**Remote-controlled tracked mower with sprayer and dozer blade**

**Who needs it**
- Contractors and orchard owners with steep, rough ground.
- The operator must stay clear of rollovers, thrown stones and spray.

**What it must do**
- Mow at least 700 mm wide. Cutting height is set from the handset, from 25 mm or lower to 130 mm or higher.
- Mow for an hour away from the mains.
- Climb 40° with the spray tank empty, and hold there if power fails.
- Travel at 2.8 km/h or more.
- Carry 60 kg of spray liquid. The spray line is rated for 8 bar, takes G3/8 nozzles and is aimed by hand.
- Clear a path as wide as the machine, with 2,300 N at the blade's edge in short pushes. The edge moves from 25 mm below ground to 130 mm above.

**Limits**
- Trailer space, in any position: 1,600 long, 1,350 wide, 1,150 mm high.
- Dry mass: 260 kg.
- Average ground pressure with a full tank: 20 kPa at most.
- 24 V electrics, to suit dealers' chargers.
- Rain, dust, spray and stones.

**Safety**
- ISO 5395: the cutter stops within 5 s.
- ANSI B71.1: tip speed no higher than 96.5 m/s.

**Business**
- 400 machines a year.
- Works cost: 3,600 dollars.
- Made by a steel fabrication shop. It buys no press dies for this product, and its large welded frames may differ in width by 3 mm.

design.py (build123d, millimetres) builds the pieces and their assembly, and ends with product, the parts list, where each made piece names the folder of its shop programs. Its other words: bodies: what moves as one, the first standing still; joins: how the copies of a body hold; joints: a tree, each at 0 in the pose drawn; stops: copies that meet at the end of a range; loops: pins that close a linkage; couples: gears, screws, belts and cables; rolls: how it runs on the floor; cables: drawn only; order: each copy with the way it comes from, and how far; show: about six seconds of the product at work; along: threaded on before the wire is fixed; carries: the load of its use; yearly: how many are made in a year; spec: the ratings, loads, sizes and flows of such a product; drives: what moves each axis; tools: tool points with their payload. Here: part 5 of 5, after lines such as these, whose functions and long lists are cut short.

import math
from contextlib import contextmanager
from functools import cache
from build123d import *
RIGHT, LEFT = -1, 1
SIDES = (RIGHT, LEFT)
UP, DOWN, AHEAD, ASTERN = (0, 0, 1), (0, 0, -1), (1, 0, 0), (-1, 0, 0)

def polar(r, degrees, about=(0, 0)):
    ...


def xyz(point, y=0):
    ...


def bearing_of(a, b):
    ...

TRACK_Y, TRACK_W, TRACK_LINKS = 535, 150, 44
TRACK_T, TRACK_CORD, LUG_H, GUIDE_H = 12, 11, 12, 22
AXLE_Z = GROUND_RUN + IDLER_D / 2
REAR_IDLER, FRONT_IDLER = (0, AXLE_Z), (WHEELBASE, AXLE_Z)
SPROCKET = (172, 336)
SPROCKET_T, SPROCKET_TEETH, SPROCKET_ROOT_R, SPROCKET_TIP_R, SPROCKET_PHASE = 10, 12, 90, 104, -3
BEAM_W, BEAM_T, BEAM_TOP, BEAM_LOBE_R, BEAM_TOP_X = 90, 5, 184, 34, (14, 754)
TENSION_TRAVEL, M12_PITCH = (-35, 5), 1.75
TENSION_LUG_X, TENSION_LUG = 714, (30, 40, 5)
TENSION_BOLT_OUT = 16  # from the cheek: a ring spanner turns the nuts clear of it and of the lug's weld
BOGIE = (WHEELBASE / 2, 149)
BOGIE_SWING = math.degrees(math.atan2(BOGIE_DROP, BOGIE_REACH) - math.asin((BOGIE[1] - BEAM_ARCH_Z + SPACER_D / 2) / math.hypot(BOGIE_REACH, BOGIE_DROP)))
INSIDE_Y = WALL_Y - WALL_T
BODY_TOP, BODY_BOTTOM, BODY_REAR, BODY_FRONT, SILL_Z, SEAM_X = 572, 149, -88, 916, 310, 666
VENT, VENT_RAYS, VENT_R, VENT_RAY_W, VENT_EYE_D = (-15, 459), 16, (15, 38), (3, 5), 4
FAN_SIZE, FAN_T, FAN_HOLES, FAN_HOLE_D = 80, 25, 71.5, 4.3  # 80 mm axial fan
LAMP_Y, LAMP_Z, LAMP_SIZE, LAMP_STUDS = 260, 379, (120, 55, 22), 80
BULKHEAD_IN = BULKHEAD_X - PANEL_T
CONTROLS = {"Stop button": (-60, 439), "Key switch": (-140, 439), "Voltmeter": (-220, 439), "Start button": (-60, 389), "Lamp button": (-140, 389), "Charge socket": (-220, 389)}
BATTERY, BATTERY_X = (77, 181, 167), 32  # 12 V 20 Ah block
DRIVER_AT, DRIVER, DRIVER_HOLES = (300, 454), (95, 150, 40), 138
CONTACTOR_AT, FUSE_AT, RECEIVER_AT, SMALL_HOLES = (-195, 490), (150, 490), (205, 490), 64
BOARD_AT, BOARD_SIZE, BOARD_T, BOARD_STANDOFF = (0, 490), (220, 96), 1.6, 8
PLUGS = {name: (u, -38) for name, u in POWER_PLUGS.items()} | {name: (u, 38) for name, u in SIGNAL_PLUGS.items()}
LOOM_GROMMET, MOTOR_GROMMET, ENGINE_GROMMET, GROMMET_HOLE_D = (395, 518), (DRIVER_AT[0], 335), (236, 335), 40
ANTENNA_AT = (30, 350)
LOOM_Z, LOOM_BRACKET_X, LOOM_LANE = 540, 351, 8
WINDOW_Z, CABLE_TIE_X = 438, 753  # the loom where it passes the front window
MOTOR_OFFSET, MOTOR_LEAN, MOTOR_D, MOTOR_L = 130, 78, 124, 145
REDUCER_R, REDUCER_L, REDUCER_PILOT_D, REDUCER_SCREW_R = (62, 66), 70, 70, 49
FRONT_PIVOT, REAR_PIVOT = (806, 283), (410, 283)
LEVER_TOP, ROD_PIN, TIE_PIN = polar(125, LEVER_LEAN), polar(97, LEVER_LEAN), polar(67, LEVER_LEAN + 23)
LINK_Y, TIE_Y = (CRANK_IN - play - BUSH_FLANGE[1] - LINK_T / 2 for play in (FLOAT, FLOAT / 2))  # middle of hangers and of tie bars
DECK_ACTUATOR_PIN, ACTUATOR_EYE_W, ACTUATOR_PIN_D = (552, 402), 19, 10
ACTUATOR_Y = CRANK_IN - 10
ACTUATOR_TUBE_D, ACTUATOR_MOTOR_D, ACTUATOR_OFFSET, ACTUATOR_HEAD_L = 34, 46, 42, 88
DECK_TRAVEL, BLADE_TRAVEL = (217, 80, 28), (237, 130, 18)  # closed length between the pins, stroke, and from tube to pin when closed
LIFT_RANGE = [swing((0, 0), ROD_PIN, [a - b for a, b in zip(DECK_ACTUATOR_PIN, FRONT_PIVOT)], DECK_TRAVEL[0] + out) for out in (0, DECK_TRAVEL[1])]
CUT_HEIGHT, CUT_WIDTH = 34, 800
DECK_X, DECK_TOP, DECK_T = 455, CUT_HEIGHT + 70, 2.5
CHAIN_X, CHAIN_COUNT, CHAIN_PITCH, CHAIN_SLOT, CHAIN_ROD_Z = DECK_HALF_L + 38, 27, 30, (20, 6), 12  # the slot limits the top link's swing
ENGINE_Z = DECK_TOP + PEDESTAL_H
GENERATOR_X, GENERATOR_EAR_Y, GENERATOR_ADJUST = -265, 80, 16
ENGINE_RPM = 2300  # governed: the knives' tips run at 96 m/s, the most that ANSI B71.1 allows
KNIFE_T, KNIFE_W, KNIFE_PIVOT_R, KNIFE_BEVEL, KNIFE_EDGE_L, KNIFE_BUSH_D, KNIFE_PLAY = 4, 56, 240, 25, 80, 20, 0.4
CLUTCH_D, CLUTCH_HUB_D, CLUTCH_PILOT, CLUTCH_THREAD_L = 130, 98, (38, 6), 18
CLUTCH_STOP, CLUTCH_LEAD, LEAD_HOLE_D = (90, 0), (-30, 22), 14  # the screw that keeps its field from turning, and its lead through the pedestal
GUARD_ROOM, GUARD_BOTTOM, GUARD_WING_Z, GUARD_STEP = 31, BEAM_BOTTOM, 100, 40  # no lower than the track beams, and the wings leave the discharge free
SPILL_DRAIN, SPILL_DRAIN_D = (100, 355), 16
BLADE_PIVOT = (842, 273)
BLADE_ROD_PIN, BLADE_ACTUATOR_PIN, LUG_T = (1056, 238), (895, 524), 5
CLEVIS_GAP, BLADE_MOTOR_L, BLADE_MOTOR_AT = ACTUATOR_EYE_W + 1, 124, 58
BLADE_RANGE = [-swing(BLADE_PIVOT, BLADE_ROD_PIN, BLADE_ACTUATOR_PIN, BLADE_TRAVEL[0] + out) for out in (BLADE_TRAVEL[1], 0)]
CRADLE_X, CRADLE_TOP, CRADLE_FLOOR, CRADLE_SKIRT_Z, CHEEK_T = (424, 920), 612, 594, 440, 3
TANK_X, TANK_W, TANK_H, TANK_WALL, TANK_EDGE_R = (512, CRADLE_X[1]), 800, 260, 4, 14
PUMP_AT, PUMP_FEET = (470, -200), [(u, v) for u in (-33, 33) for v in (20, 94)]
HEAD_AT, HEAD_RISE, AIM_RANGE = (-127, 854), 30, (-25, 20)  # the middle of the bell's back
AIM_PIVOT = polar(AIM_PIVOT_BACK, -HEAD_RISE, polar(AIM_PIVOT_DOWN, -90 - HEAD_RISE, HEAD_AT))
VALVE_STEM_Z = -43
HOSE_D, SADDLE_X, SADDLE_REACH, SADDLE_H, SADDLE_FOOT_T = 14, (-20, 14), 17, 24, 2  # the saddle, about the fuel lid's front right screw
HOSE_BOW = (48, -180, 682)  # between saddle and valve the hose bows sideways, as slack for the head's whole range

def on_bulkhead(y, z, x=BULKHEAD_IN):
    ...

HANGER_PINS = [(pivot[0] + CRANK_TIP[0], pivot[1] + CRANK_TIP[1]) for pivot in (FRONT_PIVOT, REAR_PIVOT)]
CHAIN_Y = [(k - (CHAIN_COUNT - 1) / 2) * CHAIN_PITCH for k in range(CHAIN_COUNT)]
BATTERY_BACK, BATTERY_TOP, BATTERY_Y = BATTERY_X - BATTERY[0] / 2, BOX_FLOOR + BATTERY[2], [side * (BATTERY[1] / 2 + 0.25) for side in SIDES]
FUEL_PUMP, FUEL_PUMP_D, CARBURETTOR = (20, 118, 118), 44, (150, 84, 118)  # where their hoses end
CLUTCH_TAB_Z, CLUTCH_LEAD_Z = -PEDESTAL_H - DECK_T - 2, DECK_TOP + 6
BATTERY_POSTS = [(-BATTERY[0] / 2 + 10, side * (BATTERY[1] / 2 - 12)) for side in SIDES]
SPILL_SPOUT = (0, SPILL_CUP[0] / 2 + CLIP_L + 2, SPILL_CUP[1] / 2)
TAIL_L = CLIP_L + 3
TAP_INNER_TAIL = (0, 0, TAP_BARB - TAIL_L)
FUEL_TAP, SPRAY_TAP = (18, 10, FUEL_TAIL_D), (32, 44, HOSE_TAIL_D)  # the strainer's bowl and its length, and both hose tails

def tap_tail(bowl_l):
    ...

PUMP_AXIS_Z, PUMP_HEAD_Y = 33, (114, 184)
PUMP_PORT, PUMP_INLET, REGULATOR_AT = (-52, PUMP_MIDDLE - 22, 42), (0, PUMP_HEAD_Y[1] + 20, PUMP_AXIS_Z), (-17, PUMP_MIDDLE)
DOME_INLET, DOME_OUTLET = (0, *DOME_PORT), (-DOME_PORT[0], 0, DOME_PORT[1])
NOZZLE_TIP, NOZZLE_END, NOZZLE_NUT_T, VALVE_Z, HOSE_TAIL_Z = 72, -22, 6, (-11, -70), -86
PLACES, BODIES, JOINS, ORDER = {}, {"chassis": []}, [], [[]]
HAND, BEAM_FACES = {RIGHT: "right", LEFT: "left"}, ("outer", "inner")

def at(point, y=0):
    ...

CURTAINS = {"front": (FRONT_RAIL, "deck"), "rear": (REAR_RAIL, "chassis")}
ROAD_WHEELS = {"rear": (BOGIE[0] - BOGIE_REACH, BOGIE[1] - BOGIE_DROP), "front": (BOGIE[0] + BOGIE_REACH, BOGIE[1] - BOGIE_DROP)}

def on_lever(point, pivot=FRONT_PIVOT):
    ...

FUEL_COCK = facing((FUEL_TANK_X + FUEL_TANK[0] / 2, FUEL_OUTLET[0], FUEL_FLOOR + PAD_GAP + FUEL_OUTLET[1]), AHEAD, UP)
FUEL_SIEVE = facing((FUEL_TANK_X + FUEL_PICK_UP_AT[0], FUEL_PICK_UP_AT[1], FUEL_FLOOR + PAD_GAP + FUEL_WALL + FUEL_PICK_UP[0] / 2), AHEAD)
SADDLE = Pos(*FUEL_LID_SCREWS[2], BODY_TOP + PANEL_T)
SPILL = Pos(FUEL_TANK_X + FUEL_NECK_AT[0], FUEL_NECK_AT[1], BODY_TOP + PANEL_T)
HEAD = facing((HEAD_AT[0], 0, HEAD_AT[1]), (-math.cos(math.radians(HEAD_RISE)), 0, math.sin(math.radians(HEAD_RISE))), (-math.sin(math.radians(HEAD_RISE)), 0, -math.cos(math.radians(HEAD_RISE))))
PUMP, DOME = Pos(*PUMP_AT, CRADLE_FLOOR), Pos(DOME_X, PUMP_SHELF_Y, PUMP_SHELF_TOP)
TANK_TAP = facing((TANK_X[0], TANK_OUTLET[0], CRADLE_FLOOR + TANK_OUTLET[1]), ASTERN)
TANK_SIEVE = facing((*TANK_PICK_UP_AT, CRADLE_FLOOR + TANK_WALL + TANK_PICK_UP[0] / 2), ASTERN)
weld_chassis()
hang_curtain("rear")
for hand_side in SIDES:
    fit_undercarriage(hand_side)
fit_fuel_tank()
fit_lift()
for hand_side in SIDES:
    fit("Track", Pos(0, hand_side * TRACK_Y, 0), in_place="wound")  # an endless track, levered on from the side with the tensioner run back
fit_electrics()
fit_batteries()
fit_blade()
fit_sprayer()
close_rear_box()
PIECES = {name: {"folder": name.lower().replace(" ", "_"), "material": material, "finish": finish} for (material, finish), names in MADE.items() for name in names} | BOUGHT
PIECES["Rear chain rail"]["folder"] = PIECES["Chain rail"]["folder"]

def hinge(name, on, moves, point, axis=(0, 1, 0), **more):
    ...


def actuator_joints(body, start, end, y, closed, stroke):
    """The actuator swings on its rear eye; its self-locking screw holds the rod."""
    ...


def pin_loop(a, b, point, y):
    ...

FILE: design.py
JOINTS = [
    hinge("deck lift", "chassis", "lift frame", xyz(FRONT_PIVOT), range=list(LIFT_RANGE)),
    hinge("deck hanger", "lift frame", "deck", xyz(HANGER_PINS[0])),
    hinge("engine", "deck", "crankshaft", (DECK_X, 0, ENGINE_Z), DOWN),  # clockwise from above
    hinge("clutch", "crankshaft", "cutter", (DECK_X, 0, ENGINE_Z), DOWN, holds_by=["Clutch hub-1", "Clutch rotor-1"]),
    hinge("generator", "deck", "generator rotor", (DECK_X + GENERATOR_X, 0, ENGINE_Z), DOWN),
    *[hinge(f"{end} chain {k}", body, f"{end} chain {k}", (rail * Pos(0, y, CHAIN_ROD_Z)).position, slack=True) for end, (rail, body) in CURTAINS.items() for k, y in enumerate(CHAIN_Y, 1)],
    hinge("blade lift", "chassis", "blade", xyz(BLADE_PIVOT), (0, -1, 0), range=list(BLADE_RANGE)),
    *actuator_joints("blade", BLADE_ACTUATOR_PIN, BLADE_ROD_PIN, 0, *BLADE_TRAVEL[:2]),
    hinge("spray aim", "chassis", "head", xyz(AIM_PIVOT), range=list(AIM_RANGE), holds_by=["Bell holder-1", "Head stay-1"]),
    hinge("spray valve", "head", "valve lever", (HEAD * Pos(0, 0, VALVE_STEM_Z)).position, Plane(HEAD).x_dir, range=[0, 90], holds_by=["Valve lever-1", "Valve-1"]),
]
LOOPS = [pin_loop("blade rod", "blade", BLADE_ROD_PIN, 0)]
COUPLES = [{"follows": "generator", "drive": "engine", "between": ["Generator rotor-1", "Engine pulley-1"], "belt": "Generator belt-1"}]
# Tracks: 3.2 N m x 36 through the reducer, less 5 percent. Lifts: the rods' force at the shortest lever arm, 82 for the deck and 150 for the blade.
# Both deck actuators push, though one is named, and a lift's brake is its self-locking screw
DRIVES = [
    {"joint": "deck lift", "by": ["Deck actuator tube-1", "Deck actuator rod-1"], "rated": 245, "peak": 290, "speed": 5, "brake": True},
    {"joint": "blade lift", "by": ["Blade actuator tube-1", "Blade actuator rod-1"], "rated": 890, "peak": 1050, "speed": 1.8, "brake": True},
    {"joint": "engine", "by": ["Engine block-1", "Crankshaft-1"], "rated": 28, "peak": 31, "speed": 6 * ENGINE_RPM},
]
STOPS = [{"joint": "spray aim", "at": end, "between": ["Stop pin-1", "Head stay-1"]} for end in AIM_RANGE]
for n, (hand_side, hand) in enumerate(HAND.items(), 1):
    track_y, link_y, tie_y = hand_side * TRACK_Y, hand_side * LINK_Y, hand_side * TIE_Y
    nuts = [{"name": f"{hand} {which} {nut}", "type": "screw", "pitch": M12_PITCH, "on": f"{hand} tensioner", "moves": f"{hand} {which} {nut}", "axis": list(way),
             "at": [TENSION_LUG_X, track_y + face * (BEAM_W / 2 + TENSION_BOLT_OUT), AXLE_Z], "range": [0, round(360 * (abs(travel) + 1) / M12_PITCH)]}
            for face, which in zip(SIDES, BEAM_FACES[::-hand_side]) for nut, way, travel in zip(("jack nut", "lock nut"), (AHEAD, ASTERN), TENSION_TRAVEL)]
    JOINTS += [
        hinge(f"{hand} track", "chassis", f"{hand} sprocket", xyz(SPROCKET, track_y)),
        hinge(f"{hand} rear idler", "chassis", f"{hand} rear idler", xyz(REAR_IDLER, track_y)),
        # Its two axle screws are slackened before it slides, and clamp it again afterwards; they have no joints of their own
        {"name": f"{hand} tensioner", "type": "slide", "on": "chassis", "moves": f"{hand} tensioner", "at": xyz(FRONT_IDLER, track_y), "axis": list(AHEAD), "range": list(TENSION_TRAVEL),
         "after": {nut["name"]: nut["range"][1] for nut in nuts}, "holds_by": [f"Tension block-{3 * n - 2}", f"{hand.title()} track beam-1"]},
        *nuts,
        hinge(f"{hand} front idler", f"{hand} tensioner", f"{hand} front idler", xyz(FRONT_IDLER, track_y)),
        hinge(f"{hand} bogie", "chassis", f"{hand} bogie", xyz(BOGIE, track_y), range=[-BOGIE_SWING, BOGIE_SWING], holds_by="load"),  # the ground rocks it
        *[hinge(f"{hand} {end} road wheel", f"{hand} bogie", f"{hand} {end} road wheel", xyz(centre, track_y)) for end, centre in ROAD_WHEELS.items()],
        hinge(f"{hand} rear crank", "chassis", f"{hand} rear crank", xyz(REAR_PIVOT, link_y)),
        hinge(f"{hand} tie bar", "lift frame", f"{hand} tie bar", xyz(on_lever(TIE_PIN), tie_y)),
        *actuator_joints(f"{hand} lift", DECK_ACTUATOR_PIN, on_lever(ROD_PIN), hand_side * ACTUATOR_Y, *DECK_TRAVEL[:2]),
        hinge(f"{hand} knife", "cutter", f"{hand} knife", (DECK_X, hand_side * KNIFE_PIVOT_R, CUT_HEIGHT), UP, holds_by="load"),  # flung out by the rotor's speed
    ]
    LOOPS += [pin_loop(f"{hand} tie bar", f"{hand} rear crank", on_lever(TIE_PIN, REAR_PIVOT), tie_y), pin_loop("deck", f"{hand} rear crank", HANGER_PINS[1], link_y),
              pin_loop(f"{hand} lift rod", "lift frame", on_lever(ROD_PIN), hand_side * ACTUATOR_Y)]
    wheels = {"rear idler": f"Idler-{2 * n - 1}", "front idler": f"Idler-{2 * n}", "rear road wheel": f"Road wheel-{2 * n - 1}", "front road wheel": f"Road wheel-{2 * n}"}
    COUPLES += [{"follows": f"{hand} {name}", "drive": f"{hand} track", "between": [wheel_copy, f"Sprocket-{n}"], "belt": f"Track-{n}"} for name, wheel_copy in wheels.items()]
    DRIVES.append({"joint": f"{hand} track", "by": [f"Reducer-{n}", f"Drive shaft-{n}"], "rated": 109, "peak": 185, "speed": 500, "brake": True})


def cable(d, finish, *way):
    """Straight runs between corners (x, y, z), with rounded bends; a body's name hands the points after it to that body."""
    body, corners = "chassis", []
    for item in way:
        if isinstance(item, str):
            body = item
        else:
            corners.append((body, Vector(item)))
    runs = [b - a for (_, a), (_, b) in zip(corners, corners[1:])]
    through = [(*corners[0], runs[0])]
    for (body, corner), come, go in zip(corners[1:], runs, runs[1:]):
        back = BEND_DIAMETERS * d * math.tan(math.radians(come.get_angle(go)) / 2)
        through += [(body, corner - come.normalized() * back, come), (body, corner + go.normalized() * back, go)] if back else []
    through.append((*corners[-1], runs[-1]))
    return {"d": d, "finish": finish, "through": [[body, [round(v, 1) for v in point], [round(v, 3) for v in run.normalized()]] for body, point, run in through]}


def world(place, *point):
    return tuple((place * Pos(*point)).position)


def from_plug(name, x):
    """Straight back out of one of the board's sockets, as far as x."""
    y, z = BOARD_AT[0] - PLUGS[name][0], BOARD_AT[1] + PLUGS[name][1]
    return (BULKHEAD_IN - BOARD_STANDOFF - BOARD_T - 4, y, z), (x, y, z)


def from_control(name, x, beside=0):
    y, z = CONTROLS[name]
    return (BODY_REAR + 40, y + beside, z), (x, y + beside, z)


def control_lead(name, plug, beside):
    """Up behind the cover, and over the power cables to the board."""
    tail, corner = from_control(name, RISER_X)
    return cable(4, SHEATH, tail, corner, (RISER_X, corner[1] + beside, corner[2] + 30), *from_plug(plug, RISER_X)[::-1])


def loom(plug, side, lane):
    """Behind the driver, through the upper grommet and forward over the gear case, in one of four lanes."""
    x, y, z = 26 - 9 * lane, side * (LOOM_GROMMET[0] + LOOM_LANE * (lane - 1.5)), LOOM_GROMMET[1]
    socket, corner = from_plug(plug, x)
    return socket, corner, (x, side * 250, corner[2]), (x, side * 330, z), (x, y, z), (100, y, z), (150, y, LOOM_Z)


def through_bulkhead(grommet, side, beside, x=(45, 110)):
    return [(reach, side * (grommet[0] + beside), grommet[1]) for reach in x]


# Supply: two 12 V 20 Ah batteries in series, charged by the 28 V 80 A generator (100 A fuse, 16 mm2) or through the charging socket (10 A fuse).
#   Traction rail, 24 V, 150 A fuse, 25 mm2: through the 200 A contactor to the two drivers (50 A each, 85 A peak, 16 mm2); ahead of the contactor, to the starter.
#   Auxiliary rail, 24 V, 20 A fuse, 18.4 A at most: through the key switch to the control board, by two wires of 1.5 mm2 and two 12 A contacts a pole.
#   Load rail, 24 V, from the auxiliary rail through the board's 30 A master relay: fuses of 10 A for the deck, 7.5 A each for blade and pump, 5 A for clutch and starter, 3 A for the lamps.
#   Logic rail, 5 V 0.5 A, from the board's converter: controller and receiver.
# Each track motor has a phase cable of 3 x 10 mm2, a Hall cable and a brake cable from its own driver, which takes speed, direction and enable from the board.
# The board's 16 A relays feed the two deck actuators (3 A each), the blade actuator (5 A), the pump (3.3 A), the lamps (1.5 A), the clutch (2.1 A) and the starter solenoid,
# each by its own two-core cable; the engine cable also carries the ignition's earthing line, which the low-oil switch shares. Fans and voltmeter run with the key.
# Only the handset engages the clutch: a lost signal or any button of the panel drops it, and the starter is fed only while it is off.
# The stop button lies in the supply of all coils: the contactor and the master relay drop, the brakes of tracks and cutter close, the pump stops and the ignition is earthed. Routes
SHEATH, PLUS, HOSE, BEND_DIAMETERS = "black rubber", "#b3201a rubber", "#e2301e rubber", 3.2
RISER_X, SAG_Z, OVER_BATTERIES = -34, 170, BATTERY_TOP + 13
POST_AT = (BATTERY_X + BATTERY_POSTS[1][0], BATTERY_Y[1] + BATTERY_POSTS[1][1], BATTERY_TOP - 6)
PLUS_POST, MINUS_POST = POST_AT, (POST_AT[0], -POST_AT[1], POST_AT[2])
LIVE_STUD, SWITCHED_STUD = (world(on_bulkhead(*CONTACTOR_AT), side * 12, 0, 66) for side in SIDES)
MOTOR_AT, DRIVER_X, DRIVER_ENDS = polar(MOTOR_OFFSET, MOTOR_LEAN, SPROCKET), 56, (DRIVER_AT[1] - DRIVER[1] / 2 + 14, DRIVER_AT[1] + DRIVER[1] / 2 - 14)
SUPPLY_X, SUPPLY_MIDDLE, SUPPLY_Z = from_plug("supply", 0)[0]
SUPPLY_Y = [SUPPLY_MIDDLE + 5.08 * (1.5 - pin) for pin in range(4)]
BLADE_MOTOR = at(BLADE_ACTUATOR_PIN) * Rot(0, -bearing_of(BLADE_ACTUATOR_PIN, BLADE_ROD_PIN), 0) * Pos(ACTUATOR_HEAD_L + BLADE_MOTOR_L, *polar(ACTUATOR_OFFSET, BLADE_MOTOR_AT))
BLADE_LEAD_Y = 32  # it hangs in a loop from the motor's end, beside the rod
ENGINE_AT, FUEL_TAIL = Pos(DECK_X, 0, ENGINE_Z), world(FUEL_COCK, *tap_tail(FUEL_TAP[1]))


def from_fuses(u, v, x):
    y, z = FUSE_AT[0] + u, FUSE_AT[1] + v
    return (BULKHEAD_IN - 28, y, z), (x, y, z)


def onto_driver(side, beside, z):
    y = side * (DRIVER_AT[0] + beside)
    return (DRIVER_X, y, z), (DRIVER_X, y, DRIVER_ENDS[1])


def from_minus_post(way, reach):
    start = Vector(MINUS_POST) - Vector(0, 0, 3) + Vector(way) * 5.5
    return tuple(start), tuple(start + Vector(way) * reach)


def to_deck(side, beside, x, z):
    """Down beside a driver, and out through the engine's grommet."""
    inside, outside = through_bulkhead(ENGINE_GROMMET, side, beside, (x, 110))
    return (*inside[:2], z), inside, outside, "deck", (140, inside[1], SAG_Z - 10 - beside)


def suction_hose(d, finish, tap, sieve):
    """From the tap's inner tail to the sieve's."""
    straight = BEND_DIAMETERS * d + 1
    return cable(d, finish, *[world(tap, 0, 0, TAP_INNER_TAIL[2] - reach) for reach in (0, straight)], *[world(sieve, 0, 0, TAIL_L + reach) for reach in (straight, 0)])


CABLES = [
    cable(10, SHEATH, *[(POST_AT[0], side * (BATTERY[1] + 0.5 - POST_AT[1] - 5.5), POST_AT[2] - 2) for side in SIDES]),
    cable(10, PLUS, PLUS_POST, (*PLUS_POST[:2], FUSE_AT[1] - 18), from_fuses(8, -18, 0)[0]),
    cable(10, PLUS, *from_fuses(-8, 18, 16), (16, LIVE_STUD[1] + 4, LIVE_STUD[2])),
    cable(8, PLUS, (18, SWITCHED_STUD[1], SWITCHED_STUD[2] + 4), (18, SWITCHED_STUD[1], 545), *onto_driver(RIGHT, -30, 545)),
    cable(8, PLUS, SWITCHED_STUD, (-25, *SWITCHED_STUD[1:]), (-25, 110, SWITCHED_STUD[2]), (-10, 220, 545), *onto_driver(LEFT, -30, 545)),
    cable(8, SHEATH, *from_minus_post((0, -1, 0), 28), (DRIVER_X, -222, 440), (DRIVER_X, DRIVER[0] / 2 - DRIVER_AT[0], 440)),
    cable(8, SHEATH, MINUS_POST, (*MINUS_POST[:2], OVER_BATTERIES + 9), (-12, -110, OVER_BATTERIES), (-12, 190, OVER_BATTERIES), (DRIVER_X, 222, 452), (DRIVER_X, DRIVER_AT[0] - DRIVER[0] / 2, 452)),
    cable(4, PLUS, *from_fuses(-9, 0, -4), (-12, 110, 474), (-14, -100, 470), *from_control("Key switch", -14, 4)[::-1]),
    *[cable(3, PLUS, *from_control("Key switch", x, beside), (x, -110, 461), (x, y, 461), (20, y, 461), (40, y, SUPPLY_Z), (SUPPLY_X, y, SUPPLY_Z)) for x, beside, y in zip((-22, -18), (-7, -3), SUPPLY_Y[:2])],
    *[cable(3, SHEATH, (x, 4 - POST_AT[1], POST_AT[2]), (x, 4 - POST_AT[1], OVER_BATTERIES), (x, y, OVER_BATTERIES), (36, y, SUPPLY_Z), (SUPPLY_X, y, SUPPLY_Z)) for x, y in zip((POST_AT[0], POST_AT[0] + 3), SUPPLY_Y[2:])],
    cable(4, PLUS, *from_fuses(-9, -16, -24), (-24, 100, 455), (-24, CONTROLS["Charge socket"][0] + 4, 455), *from_control("Charge socket", -24, 4)[::-1]),
    cable(4, SHEATH, *from_control("Charge socket", -14, -4), (-14, -205, 428), (POST_AT[0] - 4, -POST_AT[1] - 3, POST_AT[2])),
    control_lead("Stop button", "stop", 12), control_lead("Start button", "start", 40), control_lead("Lamp button", "lamp button", 40), control_lead("Voltmeter", "voltmeter", 30),
    cable(4, SHEATH, *from_plug("contactor", 30), (38, CONTACTOR_AT[0], 530), (40, CONTACTOR_AT[0], CONTACTOR_AT[1] + 22)),
    cable(4, SHEATH, *from_plug("receiver", 34), (34, RECEIVER_AT[0] - 8, 528), (34, RECEIVER_AT[0] - 8, 500), (BULKHEAD_IN - 16, RECEIVER_AT[0] - 8, 500)),
    cable(3, SHEATH, (BULKHEAD_IN - 16, RECEIVER_AT[0] + 8, 480), (ANTENNA_AT[0], RECEIVER_AT[0] + 8, 480), (*ANTENNA_AT, 500), (*ANTENNA_AT, BODY_TOP - 40)),
    # Forward along the right wall
    cable(6, SHEATH, *loom("pump", RIGHT, 0), (380, -383, LOOM_Z), (410, -310, 550), (412, -262, 620), (PUMP_AT[0] - 6, -250, CRADLE_FLOOR + PUMP_AXIS_Z), world(PUMP, -6, 0, PUMP_AXIS_Z)),
    cable(6, SHEATH, *loom("lamps", RIGHT, 1), (540, -391, LOOM_Z), (610, -391, WINDOW_Z), (850, -391, WINDOW_Z), (890, -LAMP_Y - 3, 430), (890, -LAMP_Y - 3, LAMP_Z), (BODY_FRONT, -LAMP_Y - 3, LAMP_Z)),
    cable(5, SHEATH, *[(x, side * (LAMP_Y - 3), LAMP_Z) for x, side in ((BODY_FRONT, RIGHT), (892, RIGHT), (892, LEFT), (BODY_FRONT, LEFT))]),
    cable(6, SHEATH, *loom("blade", RIGHT, 2), (540, -399, LOOM_Z), (610, -399, WINDOW_Z), (865, -399, WINDOW_Z), (902, -330, 450), (904, -70, 405), (904, BLADE_LEAD_Y, 405),
          *[xyz(p, BLADE_LEAD_Y) for p in ((904, 345), (866, 312), (866, 266), (938, 266), (972, 200), (1016, 235))], "blade actuator", *[world(BLADE_MOTOR, reach, 8, 0) for reach in (30, 0)]),
    # To the deck, each with a slack loop
    cable(8, PLUS, (18, LIVE_STUD[1], LIVE_STUD[2] - 4), (18, LIVE_STUD[1], 462), *to_deck(RIGHT, -10, 45, 420), (265, -165, SAG_Z + 20), world(ENGINE_AT, -130, -112, 80), world(ENGINE_AT, -82, -112, 80)),
    cable(8, SHEATH, (POST_AT[0], -POST_AT[1] - 5, POST_AT[2] - 1), *to_deck(RIGHT, 10, POST_AT[0], POST_AT[2] + 3), (285, -190, SAG_Z - 10), world(ENGINE_AT, -150, -80, 24), world(ENGINE_AT, -108, -80, 24)),
    cable(8, SHEATH, "deck", world(ENGINE_AT, GENERATOR_X + 59, 0, 50), world(ENGINE_AT, -170, 0, 50), world(ENGINE_AT, -140, -30, 24), world(ENGINE_AT, -108, -30, 24)),
    cable(8, PLUS, *from_fuses(8, 0, 10), *to_deck(LEFT, -10, 10, 480), world(ENGINE_AT, GENERATOR_X, 130, 50), world(ENGINE_AT, GENERATOR_X, 59, 50)),
    cable(6, SHEATH, *from_plug("engine", 40), (30, 100, OVER_BATTERIES), *to_deck(LEFT, 10, 24, OVER_BATTERIES), (270, 180, SAG_Z - 10), world(ENGINE_AT, -150, 50, 24), world(ENGINE_AT, -108, 50, 24)),
    cable(5, SHEATH, *from_plug("clutch", 44), (42, 110, OVER_BATTERIES - 2), *to_deck(LEFT, 0, 36, OVER_BATTERIES), (270, 205, SAG_Z - 25),
          *[(DECK_X + CLUTCH_LEAD[0], y, z) for y, z in ((175, DECK_TOP + CLUTCH_LEAD[1]), (102, DECK_TOP + CLUTCH_LEAD[1]), (80, CLUTCH_LEAD_Z), (math.sqrt(CLUTCH_D ** 2 / 4 - CLUTCH_LEAD[0] ** 2), CLUTCH_LEAD_Z))]),
    # Fuel hoses: pick-up to cock, cock to pump, pump to carburettor; the spill cup drains to the ground at the left, clear of deck, generator and exhaust
    suction_hose(10, SHEATH, FUEL_COCK, FUEL_SIEVE),
    cable(10, SHEATH, FUEL_TAIL, (*FUEL_TAIL[:2], 385), "deck", (290, 190, 225), *[world(ENGINE_AT * Pos(0, reach, 0), *FUEL_PUMP) for reach in (72, 0)]),
    cable(10, SHEATH, "deck", *[world(ENGINE_AT * Pos(reach, -10, 0), *FUEL_PUMP) for reach in (FUEL_PUMP_D / 2, 50)], *[world(ENGINE_AT * Pos(-reach, 0, 0), *CARBURETTOR) for reach in (50, 0)]),
    cable(9, SHEATH, *[world(SPILL * Pos(0, reach, 0), *SPILL_SPOUT) for reach in (0, 85)], (97, 240, 540), (*SPILL_DRAIN, 440), (*SPILL_DRAIN, GUARD_WING_Z)),
    # Spray hoses: pick-up to outlet, outlet to pump, pump to pressure dome, dome to valve
    suction_hose(HOSE_D, HOSE, TANK_TAP, TANK_SIEVE),
    cable(HOSE_D, HOSE, *[world(TANK_TAP * Pos(-reach, 0, 0), *tap_tail(SPRAY_TAP[1])) for reach in (0, 16)], *[world(PUMP * Pos(0, reach, 0), *PUMP_INLET) for reach in (16, 0)]),
    cable(HOSE_D, HOSE, world(PUMP, *PUMP_PORT), world(PUMP * Pos(0, -16, 0), *PUMP_PORT), *[world(DOME * Pos(0, reach, 0), *DOME_INLET) for reach in (16, 0)]),
    cable(HOSE_D, HOSE, *[world(DOME * Pos(-reach, 0, 0), *DOME_OUTLET) for reach in (0, 40)], (250, -175, 586),
          *[world(SADDLE, x, SADDLE_REACH, SADDLE_H / 2) for x in (SADDLE_X[1] + 20, SADDLE_X[0] - 26)], HOSE_BOW, "head", world(HEAD, 0, 0, HOSE_TAIL_Z - 30), world(HEAD, 0, 0, HOSE_TAIL_Z)),
]
for hand_side, hand in HAND.items():
    gear_case = at(DECK_ACTUATOR_PIN, hand_side * ACTUATOR_Y) * Rot(0, -bearing_of(DECK_ACTUATOR_PIN, on_lever(ROD_PIN)), 0)
    lift = loom(f"{hand} lift", hand_side, 3 if hand_side == RIGHT else 0)
    CABLES += [
        cable(6, SHEATH, *lift, (500, lift[-1][1], LOOM_Z), f"{hand} lift actuator", world(gear_case, 32, hand_side * 4, 50), world(gear_case, 32, hand_side * 4, 19.5)),
        cable(4, SHEATH, *from_plug(f"{hand} driver", 44), (44, hand_side * 130, 556), (44, hand_side * 290, 556), *onto_driver(hand_side, 30, 545)),
        cable(3, SHEATH, *from_plug(f"{hand} fan", 52), (66, hand_side * 150, 562), (66, hand_side * 380, 562), (0, hand_side * 424, 545), (0, hand_side * 424, VENT[1] + FAN_SIZE / 2)),
    ]
    for d, beside, y, r in ((16, 0, DRIVER_AT[0], MOTOR_D / 2), (6, 12, 330, MOTOR_D / 2), (6, -12, INSIDE_Y - REDUCER_L - MOTOR_L - 6, REDUCER_R[1])):
        down, onward = through_bulkhead(MOTOR_GROMMET, hand_side, beside, (DRIVER_X - 6, 110))
        CABLES.append(cable(d, SHEATH, (*down[:2], DRIVER_ENDS[0]), down, onward, (MOTOR_AT[0], hand_side * y, MOTOR_GROMMET[1]), (MOTOR_AT[0], hand_side * y, MOTOR_AT[1] - r)))


def driven(distance):
    """Both sprockets' turn for that run over the ground."""
    turn = round(math.degrees(distance / (SPROCKET_ROOT_R + TRACK_CORD)))
    return {"roll": distance, "right track": turn, "left track": turn}

product = {
    "name": "Remote-controlled tracked mower with sprayer and dozer blade",
    "yearly": 400,
    "pieces": PIECES,
    "bodies": BODIES,
    "joins": JOINS,
    "joints": JOINTS,
    "loops": LOOPS,
    "couples": COUPLES,
    "stops": STOPS,
    "drives": DRIVES,
    "rolls": {"along": list(AHEAD), "wheels": []},
    "tools": [{"on": "Spray tank-1", "at": [sum(TANK_X) / 2, 0, CRADLE_FLOOR + TANK_H / 2], "payload_kg": 60}],
    "carries": [{"on": ["Spray tank-1"], "newtons": 600}],
    "cables": CABLES,
    "order": ORDER[0],
    "show": [{"move": {"blade lift": 22, "deck lift": 40, "engine": 360, "clutch": -360}, "seconds": 1.5},
             {"move": {**driven(300), "engine": 720}, "seconds": 1.5, "steady": True},
             {"move": {"deck lift": 0, "spray aim": 18, "engine": 1080}, "seconds": 1.2},
             {"move": {**driven(700), "engine": 1800, "spray aim": -15, "blade lift": 0}, "seconds": 2, "steady": True}],
    "spec": {"size": [1350, 1250, 1050], "grams": 260000, "volts": 24,
             "loads": [{"on": "Wear strip-1", "newtons": 2300, "way": list(ASTERN)}, {"in": "Spray tank-1", "bar": 0.03}],  # the tracks' grip with a full tank; the tank is vented
             "flows": [{"of": "water", "bar": 8, "in": list(world(HEAD, 0, 0, HOSE_TAIL_Z + 2)), "out": list(world(HEAD, 0, 0, NOZZLE_TIP - 1)),
                        "open": {"spray valve": 0}, "shut": {"spray valve": 90}, "bore": 2}]},
}
